Subject: Rotary surface grinder for regrinding shops

We equip toolrooms and repair shops that regrind bearing rings, die plates and cutter blocks. They need a vertical spindle rotary surface grinder: the work turns on a round table under the end face of a cylinder wheel. We expect to sell 60 a year.

The work is steel, 50 to 360 mm across, up to 180 mm high and 150 kg, loaded by overhead hoist. Most of it comes in batches that nobody wants to clamp piece by piece. Existing fixtures must also fit the work face: a 19.05 mm centre plug and four 3/8-16 UNC screws on a 380 mm circle.

We need 40 cm³ of steel removed a minute, and faces flat and parallel within 0.01 mm. Work speed should range from 20 rpm or less to 55 rpm or more. Downfeed must run by itself from 0.1 to 1.5 mm a minute, stop at a set size, and read to 0.015 mm or finer.

Our customers stock cylinder wheels of 279.4 x 127 x 228.6 mm. At least 95 mm of the wheel's height must be usable.

The machine must carry at least 200 litres of coolant itself. Nobody may reach the wheel until it has stopped; ISO 16089 applies. Supply is 480 V, 60 Hz, three phases, from a 32 A socket.

The plot is 2.4 x 1.2 m with all doors closed, under a 2.4 m ceiling beam. Riggers accept 3.6 tonnes, dry.

We can pay 70,000 dollars a machine. The maker is an ordinary machine tool builder, with machining, grinding, gear cutting, sheet metal, welding, moulding and assembly at hand, and suppliers for castings, forgings, heat treatment, bearings and electrical gear.

## Design

## What the cut asks for

At about 15 J/mm³, 40 cm³ a minute takes 10 kW. The spindle gets 11.2 kW at 1,200 rpm, which is 89 N m. On the wheel's 139.7 mm radius that is 640 N along the rim. I allow 2,000 N of thrust.

The wheel fixes the geometry. Its rim lies between radii of 114.3 and 139.7 mm, so the axes stand 127 mm apart: the middle of the rim crosses the centre of the work. The far side reaches 267 mm out, past the whole chuck.

The 380 mm fixture circle sets the chuck at 406 mm. Batches of steel parts call for a magnetic one. Pole gaps every 12.7 mm let even a 50 mm part bridge several, except at the very centre. There it covers little more than the middle pole, whose gap lies at a radius of 25.4 mm, and the wheel would throw it. A steel disc, 70 mm across and 3 mm high, therefore keeps small parts off: one that lies against its edge reaches from 35 to 85 mm out, and bridges the gaps at 50.8, 63.5 and 76.2 mm. The disc's stub sits in the centre hole, the magnet holds it, and an M6 screw draws it out for fixtures and larger work.

## Main choices

| Question | Chosen | Alternative | Why it loses |
|---|---|---|---|
| What moves for loading | Table slides out 280 mm | Column slides back | About 1,050 kg moves instead of 480, work included, and the spindle's alignment with it |
| Spindle motor | Built round the spindle | Flange motor on top | About 680 mm with its coupling, against 374 for the built-in windings and fan: some 2,470 mm high, over the beam |
| Work speeds | Four gear pairs | Inverter and one ratio | The same 0.75 kW motor, geared for 64 rpm, gives 82 N m at every speed; 360 mm work needs 640 N x 0.18 m = 115 |
| Downfeed | Ratchet driven by the table gearbox | Servo and ball screw | Costs more, and a ball screw needs a brake to hold the head |
| Coolant | Tank inside the base | Separate tank | The brief wants it in the machine, and the plot has no room |
| Electrics | Cabinets hung on the base's end | Cabinet beside the machine | 130 mm of plot is left there; the cabinet is 213 deep |

## A base that is also a tank

The base is a hollow iron casting with 30 mm walls. A solid block of its outline would weigh about 4.5 tonnes. The lower part holds coolant, and a sloping tray returns the slurry to the settling side of a weir. At the sight glass the tank holds roughly 0.68 m² x 0.33 m = 220 litres. The end is open for raking, and there are two clean-out covers.

The saddle runs on one flat way and one 90 degree vee, under cast covers. With the table out, the chuck's flange clears the wheel guard by 28 mm. The front is open there, so a hoist can bring work in over the front cover once the lamp's arm is swung aside.

## Turning the chuck while it slides

The table motor stays on the base. It drives a 7:1 worm, the gear pairs, and a splined shaft that slides through the gearbox's output sleeve. A 5:1 bevel pair turns the table. From 1,700 rpm this gives 15.0, 24.3, 41.1 and 64.2 rpm. The sliding pinions leave a neutral between each two speeds.

A 150 x 190 mm thrust bearing carries chuck and work. Two slip rings feed six coils in series; a third ring earths the chuck.

## Lowering the wheel by microns

The head hangs on scraped box ways 350 mm wide. Its slide is 505 mm long, of which 395 mm is still on the ways at the top. There, 2,000 N at the chuck's centre acts 347 mm from the ways, a moment of 694 N m.

The lift screw has 6.35 mm lead behind a 20:1 worm, so one turn of the worm moves the head 0.3175 mm. The screw holds the head without a brake. A 200-tooth ratchet gives 0.0016 mm a tooth. At 48.6 strokes a minute, 1 to 23 teeth feed 0.077 to 1.77 mm a minute. The dial turns once in 1.27 mm and has 100 divisions. Its dog lifts the pawl at size.

## Keeping slurry out and hands away

Below the lower spindle bearing sit a slinger and a labyrinth. Six springs lift the spindle with 1,500 N against its estimated 950 N, so the lower bearing stays loaded in the direction of the grinding thrust.

A solenoid bolts the sliding door while the wheel turns. The wheel is braked by direct current, and a standstill contact frees door and table.

## Pieces, materials, processes

Sixty machines a year pay for no moulding dies, and hardly for large wooden patterns. The big castings are therefore made in full mould: the sand is packed round a foam pattern, which the iron burns away, so undercuts cost little.

| Pieces | Material | Process and what it asks |
|---|---|---|
| Base, column, head, saddle, gear case, feed box | Cast iron | Full mould, relieved, portal mill; raised pads where faces are cut |
| Table | Cast iron | Full mould, turned all over |
| Worm housing, handwheel, top cap | Cast iron | Sand cast; draft, except on the cap, which is turned all over |
| End guard, cowl | Aluminium A356 | Full mould |
| Fan, button and switch boxes | Aluminium A356 | Sand cast; draft |
| Spindle, worms, change gears, bevels | 42CrMo4 | Turned, cut, nitrided, ground |
| Rack, plain shafts, studs | C45 | Turned or sawn, then milled or ground |
| Worm wheels, lift nut, slip rings | Phosphor bronze | Turned; throated teeth milled on five axes |
| Chuck body, plate and centre disc | Mild steel S235 | Turned and milled; laser cut |
| Guards, door, cabinets | Mild steel S235 | Laser, folded, painted |
| Stator, rotor | Electrical steel | Laser-cut sheets, bonded |

Bought: grinding wheel, bearings, seals, three small motors, pump, valves, hoses, switchgear, door lock, lamp and fasteners.

## Order of assembly

1. Fit tray, covers and pump to the base.
2. Build the gearbox aside and slide it in from the front.
3. Build saddle, rotary table and chuck; lower them onto the ways and push the spline shaft home.
4. Fit traverse drive and way covers.
5. Build the head, hang it on the column and enter the lift screw.
6. Set the column on its three adjustable supports; add feed box, guards, pipes and cabinets.
7. Tilt the column until the grinding marks cross, then grind the chuck in place and set the disc in its centre.

## Verdict on the brief

| Target | Verdict |
|---|---|
| Work 360 mm across, 180 high | Met: 406 mm chuck, 203 mm under a new wheel |
| 150 kg, by hoist | Met for sliding: 480 kg, work included, at 0.15 friction needs about 850 N on flat and vee, or 900 with the wipers; the drive gives 2,300. Loading by hoist isn't settled until the hood is drawn |
| Holding 50 mm parts | Not shown. At the very centre, where a part would bridge no gap, the disc keeps it at least 35 mm out, over three gaps, if it finishes above the disc's 3 mm. The magnet's pull there and elsewhere has to be worked out against the 640 N along the rim, then tested |
| Fixture holes; wheel size | Met: 19.05 mm hole, four 3/8-16 UNC on 380 mm; ring bored 281.4 mm for the 279.4 mm wheel and its cement |
| 40 cm³ a minute; 0.01 mm | To be tested |
| Work speed 20 to 55 rpm | Met for speed: 15 to 64. The full cut on 360 mm work is missed at 64: 82 N m against 115 |
| Feed 0.1 to 1.5 mm a minute | Met by calculation: 0.077 to 1.77 |
| Reading 0.015 mm; stop at size | Met: 0.0127; the stop covers less than one dial turn, 1.27 mm, at a setting; its repeatability is to be tested |
| 95 mm of wheel | Met: 108 |
| 200 litres | Met: about 220 |
| Access to the wheel, ISO 16089 | Missed: the door stays bolted until the wheel stands still, but the guards are open above, and an arm can reach over the door's edge at 1.36 m. A hood that opens for the hoist, and stays bolted as long as the door does, is still needed before release; stopping time and guard strength are to be tested |
| 480 V, 32 A socket | Met: about 26 A even with every motor running; 32 A inlet |
| Plot 2.4 x 1.2 m, height 2.4 m | Met: 2.21 x 1.07 m; 2.17 m high on its skids with the head up |
| 3.6 tonnes | Met: 3,175 kg |
| 70,000 dollars | Not costed, which must be done before release; full-mould castings, ratchet feed and stock motors serve it |

The model still lacks the hood. To be worked out are how it closes round the head, which travels 311 mm with its pipes and lamp, how it opens for table and hoist, and where its bolt sits.

Limits and open points:

- At 64 rpm the table has 82 N m, so the full 640 N is carried only within a radius of 128 mm. Large work belongs in the lower speeds. Whether the buyer needs the full cut on 360 mm work above 41 rpm is still to be asked; if so, the table motor must grow from 0.75 to about 1.05 kW.
- A fully worn wheel just touches the bare chuck, with no travel to spare.
- The spline shaft crosses the wet trough and relies on a wiper and a lip seal.
- Only the operator puts the centre disc back after larger work, and sees that no part is laid on top of it, where it could be thrown. The wheel crosses the disc, so parts that finish under 3 mm high must be ground without it, and then only the operator keeps them off the centre. A centred ring with a wall under 9.7 mm can still lie on a single pole, so such rings belong off centre. These dangers stay open: a safeguard that doesn't rest on the operator alone has to be worked out before release.

design.py (build123d, millimetres) builds the pieces and their assembly, and ends with product, the parts list, where each made piece names the folder of its shop programs. Its other words: bodies: what moves as one, the first standing still; joins: how the copies of a body hold; joints: a tree, each at 0 in the pose drawn; stops: copies that meet at the end of a range; loops: pins that close a linkage; couples: gears, screws, belts and cables; followers: pushed along until they touch; springs: their two ends; cables: drawn only; order: each copy with the way it comes from, and how far; show: about six seconds of the product at work; along: threaded on before the wire is fixed; in_place: wound, tied or threaded where it sits; yearly: how many are made in a year; spec: the ratings, loads, sizes and flows of such a product; drives: what moves each axis; tools: tool points with their payload; fills: oil, gas, sand, potting or vacuum in a vessel, not drawn; tolerances: datums, sizes and fits that matter, by piece. Part 1 of 9:

FILE: design.py
"""Vertical spindle rotary surface grinder with a 406 mm magnetic chuck."""
import functools
from collections import namedtuple
from math import acos, asin, atan, atan2, cos, degrees, hypot, pi, radians, sin, sqrt, tan

from build123d import *


# Heights count from the sole. The head's pieces have their origin on the wheel's axis, the table's on the chuck's.
PRESS, SEAT, RUN, EASY = 0.02, 0.011, 0.04, 0.2  # a shaft's oversize in a press fit and in a bearing, its undersize in a running fit and on a large pilot
GASKET, DRAFT, LEAD_IN, END_FLOAT = 0.5, 1.5, 0.5, 0.2
SEAL_LEAD, SEAL_LEAD_ANGLE = 3, 20  # the mouth of a bore that an O-ring enters, ISO 3601-2
BACKLASH, WHEEL_BACKLASH = 0.1, 0.16  # in modules, half of it off each tooth: spur gears, worm wheels
SKID, SKID_XS, SKID_FRONT, SKID_BACK = 90, (115, 1195), -495, 545

# Base
BASE_L, BASE_H, BASE_WALL, BASE_FLOOR = 1320, 825, 30, 32
BASE_Y, BASE_FRONT, BASE_STEP_X = 305, -258, 800
TROUGH_X, TROUGH_Z, KNEE_X, KNEE_Z, SILL_Z = -205, 485, -170, 250, 545
DECK_X, GEAR_ROOM_Z, BASE_EDGE = 765, 495, 0.4
WAY_Z, FLAT_WAY, VEE_Y, VEE_TIP, REAR_LEDGE = 775, (-285, -228), 272, 779, 240
POCKET_X, CLEANOUT_Y, CLEANOUT_Z = 915, 60, 138
CLEANOUT_SCREWS = [(CLEANOUT_Y + y, CLEANOUT_Z + z) for y in (-140, 0, 140) for z in (-78, 78)]
PUMP_X, PUMP_Y, PUMP_Z = 470, 425, 560
COVER_Y, COVER_Z, COVER_END, COVER_LIP, POST_Z = -335, 873, 760, 224, 812
COVER_RIB, PANEL_TAB = (350, 360), (640, 710, -238, 1310)
DRIP_EDGE, DAM = (818, 824), [(222, 0), (238, 12), (238, 28), (250, 28), (250, 0)]  # the covers' lips hang inside the saddle's dams
RIB, RIB_Z, UPSTAND_Y, UPSTAND_Z = (-285, -272), 890, 322, 926
SIGHT_X, SIGHT_Z, WAY_OILER = 463, 838, (-193, -294)
DRIP_BOSS = (10, 16)  # diameter and length
WEIR, WEIR_Z, BULKHEAD_Z, WALL_RIBS, EYE_BOSS = (280, 302), 400, 260, (160, 650, 1075), (-130, 0, 540)
TRAY_X, TRAY_Y, TRAY_Z, TRAY_LIP, TRAY_POSTS = 180, (-226, 238), (425, 548), 25, [(sum(WEIR) / 2, y) for y in (-120, 120)]
CLEAN_DRAIN, WELL_DRAIN, LEVEL_GLASS = (715, BASE_Y, BASE_FLOOR + 15), (PUMP_X, PUMP_Y + 120, BASE_FLOOR + 15), (715, BASE_Y, WEIR_Z - 40)
TANK_DRAIN, WAY_OIL, OIL_GROOVE, OIL_GROOVE_Y, OIL_CROSSING = (0, -125, BASE_FLOOR + 15), (215, 728), 1.5, -243, (110, 600)
WIPER_FELT, WIPER_PLATE, WIPER_ROOM, WIPER_TOP, SPLINE_WIPER = 5, 2, 10, 798, (46, 10)

# Table
SPINDLE_X, AXES_APART, TABLE_STROKE = 545, 127, 280
CHUCK_X = SPINDLE_X - AXES_APART
CHUCK_D, CHUCK_BODY_D, CHUCK_Z, CHUCK_SEAT, POLE_PITCH, POLE_DEPTH, CHUCK_HOLES = 406, 432, 927, 856, 12.7, 12, 380
COIL_NAMES = ("inner", "second", "third", "fourth", "fifth", "outer")
COILS = {name: ((2 * k + 3 if k else 2) * POLE_PITCH, (2 * k + 4) * POLE_PITCH) for k, name in enumerate(COIL_NAMES)}  # their pockets, with a core between each two
COIL_Z, COIL_GAP, POTTING, CHUCK_PILOT, CHUCK_SEAL, CORE_CIRCLE = (877, 913), 0.8, 6, (364, 3), (368, 3), 17 * POLE_PITCH
CENTRE_HOLE, CENTRE_DISC = 19.05, (70, 3, 12)  # the disc's diameter and height, and the depth of its stub
SADDLE_X, SADDLE_Z, TUB_Z, FILLER_Z = (-315, 245), 808, 585, 700
BRUSH_Z, BRUSH_GLAND, BATH_DRAIN, LEAD_HOLE, LEAD_Y = TUB_Z - GASKET, (50, 0), (0, 140), 17, 3
TABLE_Z, TABLE_BEARINGS, THRUST_NIPPLE, THRUST_RISER = 836, (772, 690), (-202, 0, 620), -87
SLIP_RINGS, EARTH_RING, SLIP_D, SLIP_W, INSULATOR = (625, 650), 600, 54, 12, (36, 46)
BRUSH_ZS, BRUSH_X = [z + SLIP_W / 2 for z in (*SLIP_RINGS, EARTH_RING)], -SLIP_D / 2 - 20
DRIVE_Z, BEVEL_M, RING_TEETH, BEVEL_TEETH, BEVEL_FACE = 645, 4, 85, 17, 30
RING_SEAT, PINION_BEARINGS, PINION_CAP_X, SPLINE_X, DRIVE_SHAFT_END = 700, (186, 250), 270, 330, 840
PINION_KEY, PINION_CLIP, SPLINE_PIN, SPLINE_L = 164, 140.4, SPLINE_X - 18, 45

# Traverse
TRAVERSE_X, TRAVERSE_Z, DRUM_D, DRUM_FACE = 290, 695, 186, -158
RACK_M, RACK_PINION_TEETH, RACK_X, RACK_Y = 4, 28, (-170, 200), (-312, -288)
Worm = namedtuple("Worm", "module starts teeth d length width")
TRAVERSE_WORM, TRAVERSE_WORM_Y, BARREL_HALF = Worm(3, 1, 48, 36, 46, 24), -124, 92
DRUM_BACK, NECK_D, BARREL_D, WORM_FLANGE, WORM_DOWELS = -90, 146, 72, (118, -85, 45), [(-104, -6), (104, -6)]
PINION_ROOM, WHEEL_ROOM, WORM_ROOM, WORM_FILLER_Y = (126, -60), (158, -102), 44, -122
RACK_PINION_Z, RACK_PINION_W, TRAVERSE_KEYS, WHEEL_CLIP, COUPLING_SCREW = 29, 26, (42, 121), 140, 55
MOTOR_X, MOTOR_D, MOTOR_HEIGHT, MOTOR_FEET = -190, 212, 112, [(x, z) for x in (-80, -220) for z in (-34, 34)]
BRACE_TOP, BRACE_FOOT, BRACE = (-482, BASE_FRONT + 8, 515), (-408, 102, 8 - SKID), 50

# Gearbox
CASE_X, CASE_Z, CASE_BACK, CASE_FACE, CASE_FRONT, CASE_WALL = (900, 1235), (512, 726), 95, -317, -284, 20
CASE_FLANGE, CASE_OPENING, CASE_RIM_YS, CASE_DRAIN = (873, 1282, 496, 750), (897, 1258, 509, 738), (-294, 85), (970, 535)
CRANK_BLOCK, SHIFT_BOSS_Y, INPUT_BEARING_Y, DOWEL_Z = (-205, -125), -188, -137, 625
FLANGE_XS, JAW_D, JAW_HUB, JAW_GAP = (885, 1270), 40, 25, (40, 56)  # a jaw coupling of size 19; its gap counts from the motor's flange
FLANGE_DOWELS = [(x, sum(CASE_FLANGE[2:]) / 2) for x in FLANGE_XS]
SHIFT_PINS, SHIFT_SEAL, DETENT_R, LEVER_HUB, LEVER_ROD_Z = (179, 333), 310, 40, 70, 336
CHANGE_M, CHANGE_GEARS, GEAR_W, SHIFT_STEP, STACK_X = 2.5, ((17, 55), (24, 48), (33, 39), (41, 31)), 13, 28, 1024
CLUSTER_STEPS, FIXED_STEPS = (0, 0.5, 3.5, 2), (0, 1.5, 5.5, 5)  # a step is more than two widths, so that one pair is out of mesh before the next comes in
CLUSTER_SEAT, CLUSTER_HUB, CLUSTER_COLLAR, CLUSTER_KEY_L, FLAT_KEY = 35, 50, 70, 90, 6
PINION_ZS = [step * SHIFT_STEP for step in CLUSTER_STEPS]
GEAR_ZS = [step * SHIFT_STEP for step in FIXED_STEPS]
CLUSTER_CLIP, STACK_L, LAY_KEY = max(PINION_ZS) + GEAR_W, max(GEAR_ZS) + 20, 124
CLUSTER_L, CLUSTER_KEY_Z, SLEEVE_KEY_X, SLEEVE_KEY_L = CLUSTER_CLIP + 5, (PINION_ZS[1] + CLUSTER_CLIP) / 2, STACK_X + 88, 170
LAY_Y, LAY_Z, INPUT_X, CRANK_X, CRANK_R, LINK_Y = -72, 591, 945, 1000, 12.5, -216
INPUT_WORM, CRANK_WORM = Worm(2, 4, 28, 30, 32, 14), Worm(2, 4, 20, 30, 28, 14)
SHIFT_GROOVE, SHIFT_ARM, SHIFT_LEVER, FORK_ROD, GEAR_OILER = 12, 110, 165, (-142, 550), (1030, 548)
FORK_X, FORK_FRONT, FORK_SLOT, ARM_Z = STACK_X + PINION_ZS[3] + GEAR_W + SHIFT_GROOVE / 2, -169, -12, (170, -SHIFT_BOSS_Y - 0.2)
SHIFT_X, SHIFT_Z = FORK_X + FORK_SLOT + 1.5 * SHIFT_STEP, 654

# Column and lift
COLUMN_X, COLUMN_Y, COLUMN_Z, COLUMN_WALL, FOOT_Z = (840, 1296), 172, (830, 1746), 28, 905
COLUMN_BACK = [(1296, 1060), (1282, 1242), (1248, 1390), (1196, 1518), (1128, 1625), (1030, 1716), (905, 1746)]
SLIDE_X, SLIDE_Y, SUPPORTS = (765, 805), 175, [(808, -222), (808, 222), (1235, 0)]
HEAD_DOWN, HEAD_UP = -175, 136  # a wheel at the end of its wear still reaches the chuck
LIFT_WORM, SCREW_D, SCREW_LEAD, SHELF_Z, LUG_Z = Worm(2.5, 2, 40, 32, 44, 20), 38.1, 6.35, 1045, (1415, 1540)
SCREW_Z, CAP_SEAT, WORM_BEARINGS, WORM_GREASE = (1215, 1700), COLUMN_Z[1] - 5, (-94, COLUMN_Y - 14), (945, 1195)
WINDOW_Y, WINDOW_Z, WINDOW_LAP, WINDOW_REBATE, GREASE_PIPE = 62, (SHELF_Z + 3, 1160), (7, 20), 7, (6, 4, 18)
SPANNER_ROOM = (70, 85)  # round the nuts of the rear support, ahead and to each side
COLUMN_RIBS = ((930, 1150), (1300, 1200), (1600, 1075))  # the height of each, and how far its opening reaches

# Feed box
FEED_X, FEED_Z, FEED_FACE, FEED_TOP, TURRET_X = (888, 1133), (1005, 1372), -272, 1450, (932, 1084)
HANDWHEEL_X, HANDWHEEL_Z, HANDWHEEL_Y, HANDWHEEL_D = 966, 1089, -370, 260
SPOKE = ((15, -12), (HANDWHEEL_D / 2 - 11, 0))
DIAL_M, DIAL_TEETH, DIAL_ANGLE, DIAL_D = 2, (20, 39, 80), 77, 205
METER_X, METER_Z, RATE_KNOB, TUBE_Y = 1003, 1515, (-228, 1274), -222
PAWL_PIVOT, SHIELD_R, SHIELD_ARM, SHIELD_SWING, SHIELD_STOP = (32, 68), 62, 85, 47, (47, 200)
RATE_TEETH, RATE_ROD = 24, (82, 209)  # module 1
FEED_LEVER, FLAP_Z, LEVER_ANGLE, LEVER_SWING, STRAP_ARM, FEED_ROD, FLAP_SHEET, FLAP_GAP = (-204, 1215), 1420, 20, 20, 55, (78, 118), 5, 0.6
FLAP_SIDE = TURRET_X[0] - FLAP_GAP - FLAP_SHEET
FEED_WALL, FEED_PADS, FEED_DOWELS, FEED_DETENT = 12, -254.2, [(872, 1100), (1098, 1388)], 26
RATCHET_TEETH, RATCHET_R, RATCHET_Z, DOG_R, DOG_ANGLE = 200, (58.8, 60), (194, 204), 18, 273
PAWL_PEG, LIFTER_PIVOT, LIFTER_Z, FINGER_X, LIFTER_SWING = (7, 71), (125, 43), (220, 225), -42, 2.7
SPRING_POST, POST_D, HOOK_Z, LINK_BUSH, LIFTER_BUSH = (-6, 28), 6, 214.5, 16, 20
FEED_NOSE, QUILL_SEAT, QUILL_HEAD = -332, (24, 30), (34, 3)
HUB_Z, CLUTCH_D, CLUTCH_FLANGE, CLUTCH_TRAVEL, CLUTCH_DOGS, CLUTCH_ROOM = (HANDWHEEL_Y - FEED_NOSE, 8), 28, 6, 6, [(0, -21), (0, 21)], (35, 20)
DRAG_Y, DRAG_BOSS, DRAG_PAD, DRAG_SPRING_L = -288, 46, (10, 12), 14
PIVOT_THREAD, STRAP_THREAD = 9, 5  # of the shoulder screws
Coil = namedtuple("Coil", "outer wire active_coils free_length")
PAWL_COIL, CLUTCH_COIL, PRELOAD_COIL, DRAG_COIL = Coil(7, 0.8, 24, 31), Coil(33, 1.6, 2.5, 36), Coil(14, 2.5, 5, 30), Coil(9.5, 1.6, 4, 17.5)
Ticks = namedtuple("Ticks", "count step inner outer")
TICK, DIAL_TICKS, RATE_TICKS = 1, (Ticks(100, 3.6, 93.5, 99.5), Ticks(10, 36, 88.5, 99.5)), Ticks(12, 28, 36, 37)

# Wheel head
BARREL_R, NECK_R, HEAD_Z, HEAD_SLIDE_Z, HEAD_Y, PAD_Y = 195, 180, (1205, 1725), (1215, 1720), 205, 186
WHEEL_D, WHEEL_BORE, WHEEL_H, WHEEL_Z, FACEPLATE_D, NOSE_Z = 279.4, 228.6, 127, 994, 305, 1160
STATOR_D, STATOR_BORE, STACK_Z, STACK_H, ROTOR_SEAT, FAN_TOP = 300, 200, 1370, 180, 62, 1690
LOWER_BEARING_Z, UPPER_BEARING_Z, SPRING_CIRCLE, SPRING_L, LABYRINTH = 1211, 1750, 84, 25, (1196, 1201.5)
NOSE_FLANGE, SLINGER_ROOM, APRON_Z, HEAD_EYES = 22, (126, 5), 900, [(70, -166), (70, 166)]
HEAD_CABLES, WAY_RELIEF, WAY_GREASE, GREASE_GROOVE, BEARING_GREASE = [(x, 1665) for x in (85, 160)], 70, (125, 1350), (1300, 1600), (33, 1256)
SPINDLE_BORE, PLUG_SEAT, GUTTER, CEMENT = 18, (20, 7), (102, 113), 1
SPINDLE_THREADS = ((70, LOWER_BEARING_Z + 35), (60, FAN_TOP), (55, UPPER_BEARING_Z + 21))  # pitch 2, and where each locknut bears
COWL_R, WING_X, WING_Y, WING_R = 184, 164, 224, 55
COWL_FLUTE = (190, 128, 24, 1775)  # radius, angle, width and foot
COWL_BAFFLES, LAMP_NOTCH = ([(184, -70), (-60, -213)], [(80, 300), (80, 131), (184, 70)]), (110, 117, 1752)
AIR_INLET, AIR_OUTLETS = 80, [(18 * k - 63, 1790 - 4 * k, 1835 + 4 * k) for k in range(8)]  # x, foot and top of each slot
AIR_DUCT, AIR_GALLERY = [(200, 94), (200, 150), (90, 150), (137, 94)], (168, 1285, 1356)
AIR_CHANNEL, CHANNEL_ARCS = (178, 1300, 1615), ((-12, 24), (85, 40), (160, 40), (235, 40))  # radius, foot and top; start and width in degrees
BAFFLE_Z, BAFFLE_EYE, BAFFLE_CIRCLE, BAFFLE_ANGLE, MOTOR_LEAD = 1633, 180, 316, 10, 55
DRESSER_X, DRESSER_Y, DRESSER_Z, DRESSER_ARM, DRESSER_PARK, DRESSER_SWING = 105, -198, (1120, 1480), 125, 60, 45
DRESSER_BOSS, DRESSER_OIL, DRESSER_OIL_ZS = 66, 215, (1250, 1455)
WHEEL_WEAR, GUARD_Z, GUARD_BORE = 108, (1070, 1140), 320
GUARD_TRAVEL, GUARD_SCREWS, HANGER_Z, HANGER_T = (-26, 34), [(x, GUARD_Z[1] + 11) for x in (-12.5, 12.5)], (1110, 1278), 5
DRESSER_THREAD, DRESSER_DOG, DRESSER_LEVER, DRESSER_SEAL, DRESSER_RING = (DRESSER_Z[1] - WHEEL_WEAR, 1615), (8, 11.3, 16), 17, 1130, (27, 3)
DRESSER_HUB, NUT_SPIGOT, NUT_GROOVE = (54, 34), (42, 10), (36, 5)  # diameter and height
PIPE_D, PIPE_BORE, PIPE_PITCH, PIPE_BEND, PIPE_R, POST_R = 26.9, 21.1, 1.814, 42, 243, 205  # 3/4 in pipe, ISO 65
Coolant = namedtuple("Coolant", "angle stem post valve top stand_x stand_top")
OUTER_LINE, INNER_LINE = LINES = Coolant(212, 235, 1245, 1375, 1540, 240, 1535), Coolant(226, 245, 1440, 1545, 1630, 315, 1490)
OUTER_MOUTH, INNER_END = 1085, (172, 22, NOSE_Z + 26)
SPOUT_D, SPOUT_BORE, SPOUT_KNEE, SPOUT_TIP, SPOUT_DIP = 19, 16, 117, 17, 35
STAND_Y, LAMP_FOOT, LAMP_HEAD, OILER_ANGLE, OILER_Z = 360, (-20, 45, 1884), (-345, -85), 240, 1650
OILER_RISER, COVER_PORT = 163, 44  # radii

# Guards and cabinets
SHEET = 3
END_GUARD_X, END_GUARD_Y, END_GUARD_Z = (-328, -238), (-266, 302), 1352
DOOR_X, DOOR_Y, DOOR_Z, DOOR_TRAVEL, SHOE_XS, HANDLE = (389, 735), -281, (897, 1268), 205, (425, 675), (590, 995)
SHOE_L, STUD_XS = 28, (-11, 11)
PANEL_X, PANEL_Y, REAR_GUARD_X, REAR_GUARD_Z = (410, 755), -258, (315, 760), 1440
CABINET, CABINET_AT, STAY_YS = (500, 1040, 195), (BASE_L + 20, 305, 1355), (100, 235)
LATCH_INSET, INTERLOCK = 30, (505, 1190)
DOOR_LOCK, BOLT_D, BOLT_STROKE = (DOOR_X[1] - DOOR_TRAVEL + 6, 1235), 10, 20  # its bolt stands behind the edge of the shut door
LOCK_LEAD = (DOOR_LOCK[0] + 14, DOOR_LOCK[1] + 12)
DOOR_MAGNET = (INTERLOCK[0] + DOOR_TRAVEL, INTERLOCK[1] + 28)
TABLE_SENSOR_Z, HEAD_SENSOR_X, HEAD_SENSOR_ZS = 795, 816, (HEAD_SLIDE_Z[0] + HEAD_UP - 10, HEAD_SLIDE_Z[1] + HEAD_DOWN + 10)
RECTIFIER, RECTIFIER_AT = (275, 460, 195), (BASE_L + 147.5, -170, 722)
CHUCK_CORES = (-45, -20, 55)  # where the chuck's cable parts into its cores
Vents = namedtuple("Vents", "at step count length width")
RECTIFIER_VENTS = Vents((-55, 165), (0, 20), (1, 4), 110, 6), Vents((0, -208), (110, 0), (2, 1), 75, 10)  # air comes in below and leaves above
BUTTON_X, BUTTON_Z, BUTTON_FACE, BOX_DRAFT = (772, 970), (769, 886), -382, 1.2
BUTTONS = [(816 + 60 * k, z) for z in (852, 800) for k in range(3)]
SWITCH_X, SWITCH_Z, SWITCH_FACE, JOG_X, JOG_Z = (688, 798), (595, 720), -342, 575, 665
SELECTORS = [(sum(SWITCH_X) / 2 + x, sum(SWITCH_Z) / 2) for x in (-22, 22)]
RAPID_BUTTONS = [(sum(TURRET_X) / 2 + x, 1412) for x in (-25, 25)]
TRANSFORMER_AT, TRANSFORMER_FEET = (1445, 215, CABINET_AT[2] + CABINET[1] / 2), [(x, y) for x in (-50, 50) for y in (-70, 70)]
DOOR_DEPTH, DOOR_SHEET, DOOR_GAP, SEAL_SQUEEZE, PANEL_Z, RAIL_L, RAIL_YS = 18, 2, 6, 3, 21, 340, (322, 112, -150, -400)
DUCT, DUCT_SIDE, DUCT_YS, POLE, WIRE_Z, LAYER = (40, 60), 195, (405, 240, -15, -285), 15, 50, 5  # power on the left, control on the right; poles and slots share a pitch
INLET, EARTH_BAR, BASE_EARTH, PANEL_EARTH, SADDLE_EARTH, TOOTHED = (-205, 115), (75, -445), (1260, 600), (725, 1100), (0, -50), 0.6
CLIP_REACH, CLIP_SHEET, CLIP_D = 18, 1.5, 13
TRAVERSE_RUN, PUMP_RUN, TABLE_SENSOR_RUN, RUN_XS = 660, 700, 740, (1200, 800)  # heights of the cables along the back of the base
WHEEL_RUN, LAMP_RUN, HEAD_SENSOR_RUN, RUN_ZS = 1190, 1150, 1110, (960, 1260)  # and their places up the back of the column
BASE_CLIPS = [(x, z) for z in (TABLE_SENSOR_RUN, PUMP_RUN, TRAVERSE_RUN) for x in RUN_XS] + [(x, TRAVERSE_RUN) for x in (380, -80)]
COLUMN_CLIPS = [(x, z) for x in (WHEEL_RUN, LAMP_RUN, HEAD_SENSOR_RUN) for z in RUN_ZS]
CABINET_HOLES, COLUMN_HOLE, RECTIFIER_HOLE, CHUCK_HOLE = [(2 * POLE * k, WIRE_Z) for k in range(-5, 6)], (76, METER_Z), (30, -20), (735, 625)  # for cables
Device = namedtuple("Device", "rail xs width height depth")  # switchgear
ISOLATOR, FUSES, BREAKER = Device(0, (-120,), 60, 90, 70), Device(0, (-60, 0, 60), 60, 80, 62), Device(0, (105,), 30, 80, 68)
WHEEL_STARTER, SMALL_STARTERS, METER_COIL = Device(1, (-105,), 75, 150, 110), Device(1, (-45, 0), 45, 120, 90), Device(1, (45,), 45, 70, 55)
WHEEL_BRAKE = Device(1, (105,), 75, 120, 110)
REVERSERS, SUPPLY, SAFETY_RELAY = Device(2, (-105, -15), 90, 120, 90), Device(2, (60,), 60, 90, 60), Device(2, (120,), 60, 100, 110)
TERMINALS, RAIL_TOP = Device(3, (0,), 21 * POLE, 50, 50), PANEL_Z + 7.5
ISOLATOR_BARS = [Pos(pole * POLE, 0, WIRE_Z - RAIL_TOP) for pole in (-1, 0, 1)]
TERMINAL_BARS = [Pos(x, 0, z + level * LAYER - RAIL_TOP) for k, (x, z) in enumerate(CABINET_HOLES) for level in ((-1, 0, 1) if k else (0,))]  # the first is an earth terminal
END_CLAMPS = [Device(first.rail, (first.xs[0] - first.width / 2 - 4, last.xs[-1] + last.width / 2 + 4), 8, 45, 35)
              for first, last in ((ISOLATOR, BREAKER), (WHEEL_STARTER, WHEEL_BRAKE), (REVERSERS, SAFETY_RELAY))]
CONDUIT_D, CONDUIT_BEND, CONDUIT_Y, BUTTON_CONDUIT, CHUCK_CONDUIT, DUCT_X = 22, 90, -317, (855, 372), (712, 322), 1225

UP, DOWN, RIGHT, LEFT, BACK, FRONT = (0, 0, 1), (0, 0, -1), (1, 0, 0), (-1, 0, 0), (0, 1, 0), (0, -1, 0)
CUT = Mode.SUBTRACT
BEARINGS = {"6004": (20, 42, 12), "6204": (20, 47, 14), "6206": (30, 62, 16), "6008": (40, 68, 15), "6012": (60, 95, 18),
            "7211": (55, 100, 21), "7314": (70, 150, 35), "51130": (150, 190, 31), "51205": (25, 47, 15)}
KEYS = {6: (6, 3.5, 2.8), 8: (7, 4, 3.3), 10: (8, 5, 3.3), 12: (8, 5, 3.3), 18: (11, 7, 4.4)}  # DIN 6885 by width: height, depth in shaft, in hub
CIRCLIPS = {25: (23.9, 1.2, 30), 30: (28.6, 1.5, 35.6), 35: (33, 1.5, 40.8)}  # DIN 471 by shaft: groove, thickness, outside


def housing(number):
    """The bore of a bearing's outer ring, J7: the ring pushes in, and the bearing keeps its clearance."""
    return BEARINGS[number][1]


def centres(worm):
    return (worm.module * worm.teeth + worm.d) / 2


def lead_angle(worm):
    return asin(worm.module * worm.starts / worm.d)


def lead(worm):
    return pi * worm.d * tan(lead_angle(worm))


def polar(r, angle, about=(0, 0)):
    return about[0] + r * cos(radians(angle)), about[1] + r * sin(radians(angle))


def ring_of(d, n, start=0, about=(0, 0)):
    return [polar(d / 2, start + 360 * k / n, about) for k in range(n)]


def at(x, y, z, way=UP, spin=0):
    """A place whose z points along way; its x is the machine's x, or y where way lies along x."""
    return Plane((x, y, z), x_dir=BACK if way[0] else RIGHT, z_dir=way).location * Rot(0, 0, spin)


def radial(r, angle, z):
    """A place on the head whose z points away from the spindle and whose y points up."""
    return Rot(0, 0, angle) * at(r, 0, z, RIGHT)


INPUT_Z, CRANK_Z = LAY_Z - centres(INPUT_WORM), LAY_Z + centres(CRANK_WORM)
MESH_ANGLE = degrees(atan2(DRIVE_Z - LAY_Z, -LAY_Y))
SHIFT_ANGLE = degrees(asin(1.5 * SHIFT_STEP / SHIFT_ARM))
SCREW_X = HANDWHEEL_X - centres(LIFT_WORM)
IDLER = polar(DIAL_M * (DIAL_TEETH[0] + DIAL_TEETH[1]) / 2, DIAL_ANGLE, (HANDWHEEL_X, HANDWHEEL_Z))
DIAL = polar(DIAL_M * (DIAL_TEETH[1] + DIAL_TEETH[2]) / 2, DIAL_ANGLE, IDLER)
SHIELD_PIN = polar(SHIELD_ARM, SHIELD_SWING / 2)
RATE_STROKE = 2 * SHIELD_PIN[1]
PAWL_PULL = Vector(PAWL_PEG) - Vector(SPRING_POST)
PAWL_SPRING_L, CLUTCH_SPRING_L, DOG_DEPTH = PAWL_PULL.length - POST_D, CLUTCH_ROOM[1] - QUILL_HEAD[1], CLUTCH_TRAVEL - 1.5
HUB_FACE = HUB_Z[1] - HANDWHEEL_Y
CLUTCH_Z = (HUB_FACE + CLUTCH_TRAVEL, HUB_FACE + CLUTCH_TRAVEL + CLUTCH_FLANGE + 12)
CLUTCH_PIN = CLUTCH_Z[1] - 6
RATE_LINE, RATE_GAPS = RATE_KNOB[0] + RATE_ROD[1] + RATE_TEETH / 2, [RATE_KNOB[1] - HANDWHEEL_Z + k * pi for k in range(-4, 24)]
STRAP_Y, STRAP_Z = polar(STRAP_ARM, 180 - LEVER_ANGLE, FEED_LEVER)
LEVER_STOPS = [polar(9, angle + side * 90, polar(45, angle, FEED_LEVER)) for angle, side in ((180 - LEVER_ANGLE, 1), (180 - LEVER_ANGLE - LEVER_SWING, -1))]
STRAP_TOP = STRAP_Z + FLAP_Z - FEED_LEVER[1]
FINGER = Rot(0, 0, -LEVER_ANGLE) * at(-6, 0, FEED_X[0] - HANDWHEEL_X - FINGER_X, RIGHT)  # on the feed lever's shaft
TRAVERSE_WORM_Z = -centres(TRAVERSE_WORM)
RACK_GAPS = [TRAVERSE_X - CHUCK_X + k * pi * RACK_M for k in range(-2, 26)]
MOTOR_Y, MOTOR_Z = BASE_FRONT + TRAVERSE_WORM_Y, TRAVERSE_Z + TRAVERSE_WORM_Z
OUT_STOP, IN_STOP = CHUCK_X + SADDLE_X[0] - TABLE_STROKE, CHUCK_X + SADDLE_X[1]
TABLE_SENSOR_XS = (IN_STOP - WIPER_ROOM - 8, IN_STOP - WIPER_ROOM - TABLE_STROKE + 8)
WIPER_SEATS = [(SADDLE_X[0] + WIPER_ROOM, -1), (SADDLE_X[1] - WIPER_ROOM, 1)]  # x, and the way that the wiper looks
WIPER_YS = (sum(FLAT_WAY) / 2, VEE_Y)
CLUSTER_END = STACK_X + CLUSTER_L + 3 * SHIFT_STEP - CRANK_X
WAY_FACE, WAY_BACK, NUT_X = SLIDE_X[0] - SPINDLE_X, SLIDE_X[1] - SPINDLE_X + RUN, SCREW_X - SPINDLE_X
BUTTON_RUN = [(x, CONDUIT_Y, z) for x, z in ((BUTTON_CONDUIT[0], BUTTON_Z[0] + 6), BUTTON_CONDUIT, (DUCT_X - 100, BUTTON_CONDUIT[1]))]
CHUCK_RUN = [(x, CONDUIT_Y, z) for x, z in ((CHUCK_CONDUIT[0], SWITCH_Z[0] + 6), CHUCK_CONDUIT, (1360, CHUCK_CONDUIT[1]), (1425, 425), (1425, 498))]
PUMP_PORTS = [(PUMP_X - 85, PUMP_Y + y, PUMP_Z + 32) for y in (20, -20)]
STAND_RUNS = [[port, (line.stand_x, *port[1:]), (line.stand_x, STAND_Y, 760), (line.stand_x, STAND_Y, line.stand_top)] for line, port in zip(LINES, PUMP_PORTS)]
OUTER_RUN = [(PIPE_R, 0, OUTER_LINE.valve - 25), (PIPE_R, 0, OUTER_MOUTH)]
INNER_RUN = [(PIPE_R, 0, INNER_LINE.valve - 25), (PIPE_R, 0, 1345), *[(*polar(r, INNER_END[1]), INNER_END[2]) for r in (PIPE_R, INNER_END[0])]]
SPOUT_RUN = [(r, 0, z) for r, z in (INNER_END[::2], (SPOUT_KNEE, INNER_END[2]), polar(-SPOUT_TIP, SPOUT_DIP, (SPOUT_KNEE, INNER_END[2])))]
RING_TOP = WHEEL_Z + WHEEL_H + 12
GREASE_RUN = [(WORM_GREASE[0], y, z) for y, z in ((COLUMN_Y - 12, WORM_GREASE[1]), (0, WORM_GREASE[1]), (0, HANDWHEEL_Z + 22))]
PULL_HOLES = ring_of(CORE_CIRCLE, 2, 120)
CAGE = ring_of(STATOR_BORE - 18, 28)
FEED_KEYS = ((19, 57 - COLUMN_Y), (19, 192), (18, 241))  # for coupling, ratchet and pinion

MACHINE = Pos(0, 0, SKID)
TABLE = MACHINE * Pos(CHUCK_X, 0, 0)
HEAD = MACHINE * Pos(SPINDLE_X, 0, 0)
TRAVERSE = MACHINE * Pos(TRAVERSE_X, BASE_FRONT, TRAVERSE_Z)
DRESSER = HEAD * at(DRESSER_X, DRESSER_Y, 0, UP, DRESSER_PARK)
SHIFTER = MACHINE * at(SHIFT_X, 0, SHIFT_Z, FRONT, -SHIFT_ANGLE)
FEED_PLANE = MACHINE * at(HANDWHEEL_X, 0, HANDWHEEL_Z, FRONT)
FEED_SHAFT = FEED_PLANE * Rot(0, 0, 180)
LEVER_PIVOT = MACHINE * at(FEED_X[0], *FEED_LEVER, LEFT, 180 + LEVER_ANGLE)
MAIN_BOX = MACHINE * at(*CABINET_AT, RIGHT)
CHUCK_BOX = MACHINE * at(*RECTIFIER_AT, FRONT)

# Each set of screws: its body, frame, kind, size, the way its heads look, the thickness it clamps, and the places under the heads.
# Those on spindle and chuck, and all set screws, are set with thread locker.
Screws = namedtuple("Screws", "body frame kind d length way grip points")
SCREWS = {
    "clean-out": Screws("frame", MACHINE, "Hex", 10, 25, LEFT, 12, [(-12, *p) for p in CLEANOUT_SCREWS]),
    "far clean-out": Screws("frame", MACHINE, "Hex", 10, 25, RIGHT, 12, [(BASE_L + 12, *p) for p in CLEANOUT_SCREWS]),
    "pump": Screws("frame", MACHINE, "Cap", 10, 25, UP, 10, [(x, y, PUMP_Z + 10) for x, y in ring_of(165, 4, 45, (PUMP_X, PUMP_Y))]),
    "tray foot": Screws("frame", MACHINE, "Cap", 8, 16, UP, SHEET, [(x, y, TRAY_Z[0] + SHEET) for x, y in TRAY_POSTS]),
    "tray head": Screws("frame", MACHINE, "Cap", 8, 16, LEFT, SHEET, [(DECK_X - SHEET, y, TRAY_Z[1] + 28) for y in (-90, 90)]),
    "front cover": Screws("frame", MACHINE, "Cap", 8, 60, FRONT, 44, [(x, COVER_Y + 6, 792) for x in (TROUGH_X + 14, COVER_END - 25)]),
    "rear cover": Screws("frame", MACHINE, "Cap", 8, 30, BACK, 17, [(x, UPSTAND_Y, 798) for x in (TROUGH_X + 14, COVER_END - 25)]),
    "front panel": Screws("frame", MACHINE, "Button", 6, 10, BACK, SHEET, [(x, PANEL_Y + SHEET, 884) for x in (435, 585, 735)]),
    "door lock": Screws("frame", MACHINE, "Button", 5, 10, FRONT, SHEET, [(DOOR_LOCK[0] + x, PANEL_Y, DOOR_LOCK[1]) for x in (-22, 22)]),
    "rear guard": Screws("frame", MACHINE, "Button", 6, 12, BACK, SHEET, [(x, UPSTAND_Y + SHEET, 912) for x in (370, 550, 730)]),
    "door stops": Screws("frame", MACHINE, "Cap", 6, 10, UP, 0, [(x, RIB[0] - 6, COVER_Z) for x in (SHOE_XS[0] - DOOR_TRAVEL - SHOE_L / 2 - 5, SHOE_XS[1] + SHOE_L / 2 + 5)]),
    "standpipes": Screws("frame", MACHINE, "Cap", 8, 60, BACK, 50, [((OUTER_LINE.stand_x + INNER_LINE.stand_x) / 2, UPSTAND_Y + 50, z) for z in (835, 865)]),
    "lubricator": Screws("frame", MACHINE, "Cap", 6, 16, BACK, 6, [(x, UPSTAND_Y + 6, 830) for x in (-185, -55)]),
    "worm housing": Screws("frame", TRAVERSE, "Cap", 10, 30, FRONT, 14, [(x, -14, z) for x in (-104, 104) for z in (-40, 28)]),
    "worm cover": Screws("frame", TRAVERSE, "Sunk", 5, 20, FRONT, 8 + GASKET, [(x, DRUM_FACE - 8, z) for x, z in ring_of(170, 6)]),
    "worm cap": Screws("frame", TRAVERSE, "Cap", 5, 16, RIGHT, 8 + GASKET, [(BARREL_HALF + 8, y, z) for y, z in ring_of(58, 3, 90, (TRAVERSE_WORM_Y, TRAVERSE_WORM_Z))]),
    "tube socket": Screws("frame", TRAVERSE, "Cap", 5, 16, LEFT, 8 + GASKET, [(-BARREL_HALF - 8, y, z) for y, z in ring_of(58, 3, 90, (TRAVERSE_WORM_Y, TRAVERSE_WORM_Z))]),
    "motor plate": Screws("frame", MACHINE, "Hex", 12, 30, FRONT, 12, [(x, BASE_FRONT - 12, z) for x in (-150, -45) for z in (530, 615)]),
    "traverse motor": Screws("frame", MACHINE, "Hex", 10, 25, BACK, 12, [(MOTOR_X + x, BASE_FRONT, MOTOR_Z + z) for x, z in MOTOR_FEET]),
    "brace": Screws("frame", MACHINE, "Hex", 10, 20, BACK, 8, [(*BRACE_TOP[:2], z) for z in (592, 620)]),
    "gear case": Screws("frame", MACHINE, "Cap", 8, 20, FRONT, 6, [(x, CASE_FACE + 6, z) for x in FLANGE_XS for z in (520, 728)]),
    "case end": Screws("frame", MACHINE, "Cap", 6, 25, RIGHT, 13 + GASKET,
                       [(CASE_X[1] + 13, y, z) for ys, zs in ((CASE_RIM_YS, (545, 705)), ((-200, -10), (519.5,))) for y in ys for z in zs]),
    "case lid": Screws("frame", MACHINE, "Button", 6, 12, UP, SHEET + GASKET, [(x, y, CASE_Z[1] + SHEET + GASKET) for x in (920, 1060, 1200) for y in CASE_RIM_YS]),
    "input cap": Screws("frame", MACHINE, "Cap", 5, 20, BACK, 10 + GASKET, [(x, CASE_BACK + 10 + GASKET, z) for x, z in ring_of(55, 3, 90, (INPUT_X, INPUT_Z))]),
    "wiper housing": Screws("frame", MACHINE, "Cap", 6, 20, LEFT, 10, [(DECK_X - 10, y, z) for y, z in ring_of(72, 3, 90, (0, DRIVE_Z))]),
    "table motor": Screws("frame", MACHINE, "Cap", 10, 25, BACK, 10, [(x, BASE_Y + 10, z) for x, z in ring_of(165, 4, 45, (INPUT_X, INPUT_Z))]),
    "rapid motor": Screws("frame", MACHINE, "Cap", 10, 25, BACK, 10, [(x, COLUMN_Y + 10, z) for x, z in ring_of(165, 4, 45, (HANDWHEEL_X, HANDWHEEL_Z))]),
    "feed bearing": Screws("frame", MACHINE, "Cap", 5, 16, FRONT, 6, [(x, -COLUMN_Y - 6, z) for x, z in ring_of(62, 3, 90, (HANDWHEEL_X, HANDWHEEL_Z))]),
    "screw cap": Screws("frame", MACHINE, "Cap", 6, 16, UP, 6, [(x, y, COLUMN_Z[1] + 1) for x, y in ring_of(68, 3, 0, (SCREW_X, 0))]),
    "window cover": Screws("frame", MACHINE, "Button", 5, 10, LEFT, SHEET,
                           [(SLIDE_X[0] + WINDOW_REBATE - SHEET, y, z) for y in (-45, 45) for z in (WINDOW_Z[0] - 10, WINDOW_Z[1] + 10)]),
    "feed box": Screws("frame", MACHINE, "Cap", 10, 30, FRONT, 14, [(x, -COLUMN_Y - 14, z) for x, z in ((874, 1388), (1118, 1388), (874, 1002), (1118, 992))]),
    "meter": Screws("frame", MACHINE, "Cap", 5, 16, FRONT, 8, [(x, -COLUMN_Y - 12, z) for x, z in ring_of(100, 3, 90, (METER_X, METER_Z))]),
    "button box": Screws("frame", MACHINE, "Cap", 8, 20, FRONT, 6, [(x, -BASE_Y - 6, 790) for x in (895, 935)]),
    "button plate": Screws("frame", MACHINE, "Button", 5, 10, FRONT, SHEET, [(x, BUTTON_FACE - SHEET, z) for x in (BUTTON_X[0] + 9, BUTTON_X[1] - 9) for z in (BUTTON_Z[0] + 9, BUTTON_Z[1] - 14)]),
    "switch box": Screws("frame", MACHINE, "Cap", 8, 20, FRONT, 8, [(645, BASE_FRONT - 8, z) for z in (610, 705)]),
    "switch plate": Screws("frame", MACHINE, "Button", 5, 10, FRONT, SHEET, [(x, SWITCH_FACE - SHEET, z) for x in (SWITCH_X[0] + 8, SWITCH_X[1] - 8) for z in (SWITCH_Z[0] + 8, SWITCH_Z[1] - 8)]),
    "traverse switch": Screws("frame", MACHINE, "Cap", 5, 12, FRONT, 4, [(JOG_X, BASE_FRONT - 4, JOG_Z + z) for z in (-47, 47)]),
    "conduit clips": Screws("frame", MACHINE, "Button", 6, 12, FRONT, 2, [(1040, -BASE_Y - 2, z - 22) for z in (BUTTON_CONDUIT[1], CHUCK_CONDUIT[1])]),
    "stays": Screws("frame", MACHINE, "Hex", 12, 40, RIGHT, 20, [(CABINET_AT[0], y, z) for y in STAY_YS for z in (560, 760)]),
    "cabinet": Screws("frame", MACHINE, "Cap", 8, 16, RIGHT, SHEET, [(CABINET_AT[0] + SHEET, y, z) for y in STAY_YS for z in (870, 1400)]),
    "rectifier cabinet": Screws("frame", MACHINE, "Cap", 8, 16, RIGHT, SHEET, [(BASE_L + 10 + SHEET, y, z) for y in (-205, -250) for z in (560, 760)]),
    "panel": Screws("frame", MAIN_BOX, "Button", 6, 12, UP, SHEET, [(x, y, PANEL_Z) for x in (-190, 190) for y in (-440, 440)]),
    "rails": Screws("frame", MAIN_BOX, "Button", 5, 10, UP, 1, [(x, y, PANEL_Z + 1) for y in RAIL_YS for x in (12 - RAIL_L / 2, RAIL_L / 2 - 12)]),
    "earth bar": Screws("frame", MAIN_BOX, "Button", 5, 16, UP, 10, [(EARTH_BAR[0] + x, EARTH_BAR[1], PANEL_Z + 10) for x in (-60, 60)]),
    "inlet": Screws("frame", MAIN_BOX, "Button", 5, 16, FRONT, 6 + SHEET, [(INLET[0] + x, -CABINET[1] / 2 - 6, INLET[1] + z) for x in (-30, 30) for z in (-30, 30)]),
    "base earth": Screws("frame", MACHINE, "Cap", 5, 12, BACK, TOOTHED, [(BASE_EARTH[0], BASE_Y + TOOTHED, BASE_EARTH[1])]),
    "base clips": Screws("frame", MACHINE, "Button", 6, 12, BACK, CLIP_SHEET, [(x, BASE_Y + CLIP_SHEET, z + CLIP_REACH) for x, z in BASE_CLIPS]),
    "column clips": Screws("frame", MACHINE, "Button", 6, 12, BACK, CLIP_SHEET, [(x + CLIP_REACH, COLUMN_Y + CLIP_SHEET, z) for x, z in COLUMN_CLIPS]),
    "short rail": Screws("frame", CHUCK_BOX, "Button", 5, 10, UP, 1 + SHEET, [(x, 110, SHEET + 1) for x in (-103, 103)]),
    "transformer": Screws("frame", MACHINE * Pos(*TRANSFORMER_AT), "Button", 6, 12, DOWN, SHEET, [(x, y, -SHEET) for x, y in TRANSFORMER_FEET]),
    "sensor brackets": Screws("frame", MACHINE, "Cap", 6, 16, BACK, 5, [(x, COLUMN_Y + 5, z) for z in HEAD_SENSOR_ZS for x in (875, 900)]),
    "rack": Screws("table", TABLE, "Cap", 8, 35, UP, 23, [(x, sum(RACK_Y) / 2, WAY_Z + 23) for x in (-140, 15, 170)]),
    "pinion cap": Screws("table", TABLE, "Cap", 6, 25, RIGHT, 14 + GASKET, [(PINION_CAP_X + 14, y, z) for y, z in ring_of(80, 4, 45, (0, DRIVE_Z))]),
    **{name: Screws("table", TABLE, "Button", 5, 16, (way, 0, 0), WIPER_FELT + WIPER_PLATE,
                    [(x + way * (WIPER_FELT + WIPER_PLATE), middle + y, WIPER_TOP - 9) for middle in WIPER_YS for y in (-18, 18)])
       for name, (x, way) in zip(("outer wipers", "inner wipers"), WIPER_SEATS)},
    "brush cover": Screws("table", TABLE, "Cap", 6, 16, DOWN, 6 + GASKET, [(x, y, BRUSH_Z - 6) for x, y in ring_of(176, 6)]),
    "brush holder": Screws("table", TABLE, "Cap", 6, 16, DOWN, 6, [(BRUSH_X, y, BRUSH_Z - 6) for y in (-12, 12)]),
    "end guard": Screws("table", TABLE, "Hex", 10, 25, UP, 12, [(-262, y, SADDLE_Z + 12) for y in (20, 180)]),
    "guard wing": Screws("table", TABLE, "Button", 6, 10, BACK, SHEET, [(-262, END_GUARD_Y[1] + SHEET, z) for z in (960, 1110, 1260)]),
    "ring gear": Screws("chuck", TABLE, "Cap", 8, 25, DOWN, 12, [(x, y, RING_SEAT - 12) for x, y in ring_of(246, 6, 30)]),
    "table spindle": Screws("chuck", TABLE, "Cap", 8, 20, UP, 6, [(x, y, CHUCK_SEAT - 10) for x, y in ring_of(92, 4, 45)]),
    "chuck": Screws("chuck", TABLE, "Cap", 8, 25, DOWN, 11, [(x, y, CHUCK_SEAT - 11) for x, y in ring_of(390, 6, 15)]),
    "chuck plate": Screws("chuck", TABLE, "Cap", 5, 20, DOWN, 12, [(x, y, COIL_Z[0] - 12) for x, y in ring_of(CORE_CIRCLE, 6, 30)]),
    "keepers": Screws("head", HEAD, "Cap", 10, 40, RIGHT, 22, [(WAY_BACK + 22, y, z) for y in (-192, 192) for z in (1245, 1420, 1555, 1690)]),
    "gib": Screws("head", HEAD, "Cap", 8, 35, BACK, 0, [(WAY_FACE + 20, SLIDE_Y + 38, z) for z in (1290, 1470, 1650)]),
    "lift nut": Screws("head", HEAD, "Cap", 8, 30, DOWN, 15, [(x, y, LUG_Z[0] - 15) for x, y in ring_of(82, 4, 45, (NUT_X, 0))]),
    "head wiper": Screws("head", HEAD, "Button", 5, 16, DOWN, WIPER_FELT + WIPER_PLATE, [(WAY_FACE - 13, y, HEAD_SLIDE_Z[0] - WIPER_FELT - WIPER_PLATE) for y in (-160, -85, 85, 160)]),
    "lower cap": Screws("head", HEAD, "Cap", 8, 30, DOWN, 16, [(x, y, HEAD_Z[0] - 16) for x, y in ring_of(176, 6)]),
    "fan baffle": Screws("head", HEAD, "Cap", 5, 12, UP, SHEET, [(x, y, BAFFLE_Z + SHEET) for x, y in ring_of(BAFFLE_CIRCLE, 3, BAFFLE_ANGLE)]),
    "top cap": Screws("head", HEAD, "Cap", 10, 30, UP, 14, [(x, y, HEAD_Z[1] + 14) for x, y in ring_of(326, 6, 30)]),
    "bearing cover": Screws("head", HEAD, "Cap", 6, 16, UP, 6, [(x, y, UPPER_BEARING_Z + 46) for x, y in ring_of(118, 4)]),
    "cowl": Screws("head", HEAD, "Cap", 8, 30, UP, 15, [(194, y, HEAD_Z[1] + 15) for y in (-70, 70)]),
    "wheel guard": Screws("head", HEAD, "Hex", 10, 20, FRONT, HANGER_T, [(0, -PAD_Y - HANGER_T, z) for z in (1232, 1262)]),
    "wheel guard rear": Screws("head", HEAD, "Hex", 10, 20, BACK, HANGER_T, [(0, PAD_Y + HANGER_T, z) for z in (1232, 1262)]),
    "guard lug": Screws("wheel guard", HEAD, "Hex", 10, 20, FRONT, HANGER_T, [(x, -PAD_Y - HANGER_T, z) for x, z in GUARD_SCREWS]),
    "guard lug rear": Screws("wheel guard", HEAD, "Hex", 10, 20, BACK, HANGER_T, [(x, PAD_Y + HANGER_T, z) for x, z in GUARD_SCREWS]),
    "faceplate": Screws("spindle", HEAD, "Cap", 10, 30, DOWN, 14, [(x, y, NOSE_Z - 14) for x, y in ring_of(108, 6)]),
    "wheel ring": Screws("spindle", HEAD, "Cap", 8, 25, UP, 17, [(x, y, RING_TOP + 17) for x, y in ring_of(290, 6, 15)]),
    "door shoes": Screws("door", MACHINE, "Button", 5, 10, BACK, SHEET, [(x, DOOR_Y + SHEET, z) for x in SHOE_XS for z in (912, 930)]),

    "door handle": Screws("door", MACHINE, "Button", 6, 12, BACK, SHEET, [(HANDLE[0], DOOR_Y + SHEET, HANDLE[1] + z) for z in (-65, 65)]),
}
PITCH = {5: 0.8, 6: 1, 8: 1.25, 10: 1.5, 12: 1.75, 16: 2}
HEADS = {"Cap": {5: (8.5, 5, 4), 6: (10, 6, 5), 8: (13, 8, 6), 10: (16, 10, 8)},  # across, high, key
         "Button": {5: (9.5, 2.75, 3), 6: (10.5, 3.3, 4)}, "Sunk": {5: (11.2, 3.1, 3)}, "Hex": {10: (18.5, 6.4, 16), 12: (20.8, 7.5, 18)}}

# The other holes of the castings: where each starts, the way it runs into the metal, and a pitch if it is tapped.
Bore = namedtuple("Bore", "at way d depth pitch", defaults=[0])
BASE_BORES = {
    "drain": Bore(TANK_DRAIN, RIGHT, PIPE_D, BASE_WALL + 15, PIPE_PITCH),
    "clean drain": Bore(CLEAN_DRAIN, FRONT, PIPE_D, BASE_WALL + 15, PIPE_PITCH),
    "well drain": Bore(WELL_DRAIN, FRONT, PIPE_D, BASE_WALL + 15, PIPE_PITCH),
    "level glass": Bore(LEVEL_GLASS, FRONT, PIPE_D, BASE_WALL, PIPE_PITCH),
    "pump": Bore((PUMP_X, PUMP_Y, PUMP_Z), DOWN, 136, 25),
    "motor spigot": Bore((INPUT_X, BASE_Y, INPUT_Z), FRONT, 130, 4),  # IEC 80 B5
    "motor shaft": Bore((INPUT_X, BASE_Y, INPUT_Z), FRONT, 50, BASE_WALL),
    "wiper": Bore((DECK_X, 0, DRIVE_Z), RIGHT, *SPLINE_WIPER),
    "spline": Bore((DECK_X, 0, DRIVE_Z), RIGHT, 34, BASE_STEP_X - DECK_X),
    "spline plug": Bore((BASE_L, 0, DRIVE_Z), LEFT, 48, BASE_WALL, 2),
    "link tube": Bore((CRANK_X, TUBE_Y, BASE_H), DOWN, 70.5, 5),
    "link": Bore((CRANK_X, TUBE_Y, BASE_H), DOWN, 64, 45),
    "duct": Bore((DUCT_X, -BASE_Y, BUTTON_CONDUIT[1]), BACK, 18, 2 * BASE_Y),
    "conduit body": Bore((DUCT_X, -BASE_Y, BUTTON_CONDUIT[1]), BACK, PIPE_D, 28, PIPE_PITCH),
    "duct gland": Bore((DUCT_X, BASE_Y, BUTTON_CONDUIT[1]), FRONT, 20, 15, 1.5),
    "traverse bush": Bore((TRAVERSE_X, BASE_FRONT, TRAVERSE_Z), BACK, 36, 22),
    "pinion drain": Bore((TRAVERSE_X, BASE_FRONT, TRAVERSE_Z - PINION_ROOM[0] / 2 + 6), BACK, 16, BASE_WALL),  # what drips off the rack runs back into the trough
    "chuck gland": Bore((CHUCK_HOLE[0], BASE_FRONT, CHUCK_HOLE[1]), BACK, 20, BASE_WALL, 1.5),
    "eye bolt": Bore(EYE_BOSS, DOWN, 24, 45, 3),  # with the three supports, for lifting
    "flat way feed": Bore((WAY_OIL[0], OIL_GROOVE_Y, WAY_Z), DOWN, 5, WAY_Z - WAY_OIL[1]),
    "flat way port": Bore((WAY_OIL[0], BASE_FRONT, WAY_OIL[1]), BACK, 10, BASE_WALL, 1),
    "vee feed": Bore((WAY_OIL[0], VEE_Y, WAY_Z), DOWN, 5, WAY_Z - WAY_OIL[1] + 4),
    "vee port": Bore((WAY_OIL[0], BASE_Y, WAY_OIL[1]), FRONT, 10, 12, 1),
    "vee drilling": Bore((WAY_OIL[0], BASE_Y, WAY_OIL[1]), FRONT, 6, BASE_Y - VEE_Y + 4),
    "oil crossing": Bore((OIL_CROSSING[0], BASE_Y, OIL_CROSSING[1]), FRONT, 10, BASE_WALL, 1),
    **{f"support {k}": Bore((*p, BASE_H), DOWN, 24, 50, 3) for k, p in enumerate(SUPPORTS, 1)},
    **{f"dowel {k}": Bore((TRAVERSE_X + x, BASE_FRONT, TRAVERSE_Z + z), BACK, 8, 11) for k, (x, z) in enumerate(WORM_DOWELS, 1)},
    **{f"dowel {k}": Bore((x, -BASE_Y, z), BACK, 8, 11) for k, (x, z) in enumerate(FLANGE_DOWELS, 3)},
}
FRONT_COVER_BORES = {
    "sight glass": Bore((SIGHT_X, COVER_Y, SIGHT_Z), BACK, PIPE_D, 12, PIPE_PITCH),
    "oiler": Bore((*WAY_OILER, COVER_Z), DOWN, 10, 16, 1.5),
    "drip": Bore((WAY_OILER[0] + 21, WAY_OILER[1] + 14, COVER_Z - 37), (-3, -2, 3), 4, 36),  # onto the end of the flat way
}
REAR_COVER_BORES = {f"sensor {k}": Bore((x, UPSTAND_Y, TABLE_SENSOR_Z), FRONT, 12, 12, 1) for k, x in enumerate(TABLE_SENSOR_XS, 1)}
THRUST_SEAT = TABLE_Z - BEARINGS["51130"][2]
SADDLE_BORES = {
    "thrust seat": Bore((0, 0, THRUST_SEAT + 9), DOWN, housing("51130") - 2 * PRESS, 9),
    "upper bearing": Bore((0, 0, THRUST_SEAT - 10), DOWN, housing("6012"), THRUST_SEAT - 10 - TABLE_BEARINGS[0]),
    "lower bearing": Bore((0, 0, TABLE_BEARINGS[1] - 2), UP, housing("6012"), 20),
    "pinion bearings": Bore((PINION_CAP_X - GASKET, 0, DRIVE_Z), LEFT, housing("6206"), PINION_CAP_X - GASKET - PINION_BEARINGS[0]),
    "filler": Bore((SADDLE_X[0] - 47, 0, FILLER_Z), RIGHT, 20, 190),
    "filler cup": Bore((SADDLE_X[0] - 47, 0, FILLER_Z), RIGHT, PIPE_D, 22, PIPE_PITCH),
    "drain": Bore((*BATH_DRAIN, TUB_Z), UP, 16, 15, 1.5),
    "nipple": Bore(THRUST_NIPPLE, RIGHT, 8, 10, 1),  # the thrust bearing stands above the oil, and is greased from here
    "grease": Bore(THRUST_NIPPLE, RIGHT, 6, THRUST_RISER + 3 - THRUST_NIPPLE[0]),
    "grease pocket": Bore((THRUST_RISER + 8, 0, THRUST_SEAT), DOWN, 26, 6),
    "grease riser": Bore((THRUST_RISER, 0, THRUST_SEAT - 6), DOWN, 6, THRUST_SEAT - 2 - THRUST_NIPPLE[2]),
    **{f"eye bolt {k}": Bore((*p, SADDLE_Z), DOWN, 12, 22, 1.75) for k, p in enumerate([(x, y) for x in (-220, 190) for y in (-270, 282)], 1)},
}
WORM_BORES = {
    "pinion room": Bore((0, 0, 0), FRONT, PINION_ROOM[0], -PINION_ROOM[1]),  # open above, where the rack passes
    "seal": Bore((0, PINION_ROOM[1], 0), FRONT, 40, 7),
    "wheel room": Bore((0, DRUM_FACE, 0), BACK, WHEEL_ROOM[0], WHEEL_ROOM[1] - DRUM_FACE),
    "bush": Bore((0, WHEEL_ROOM[1], 0), BACK, 36, PINION_ROOM[1] - WHEEL_ROOM[1]),
    "worm room": Bore((BARREL_HALF, TRAVERSE_WORM_Y, TRAVERSE_WORM_Z), LEFT, WORM_ROOM, 2 * BARREL_HALF),
    **{f"bearing {k}": Bore((-way[0] * BARREL_HALF, TRAVERSE_WORM_Y, TRAVERSE_WORM_Z), way, housing("6204"), 14) for k, way in enumerate((LEFT, RIGHT), 1)},
    **{f"dowel {k}": Bore((x, 0, z), FRONT, 8, 18) for k, (x, z) in enumerate(WORM_DOWELS, 1)},
    "filler": Bore((DRUM_D / 2, WORM_FILLER_Y, 0), LEFT, 16, 22, 1.5),
    "drain": Bore((0, TRAVERSE_WORM_Y, TRAVERSE_WORM_Z - 39), UP, 10, 24, 1),
}
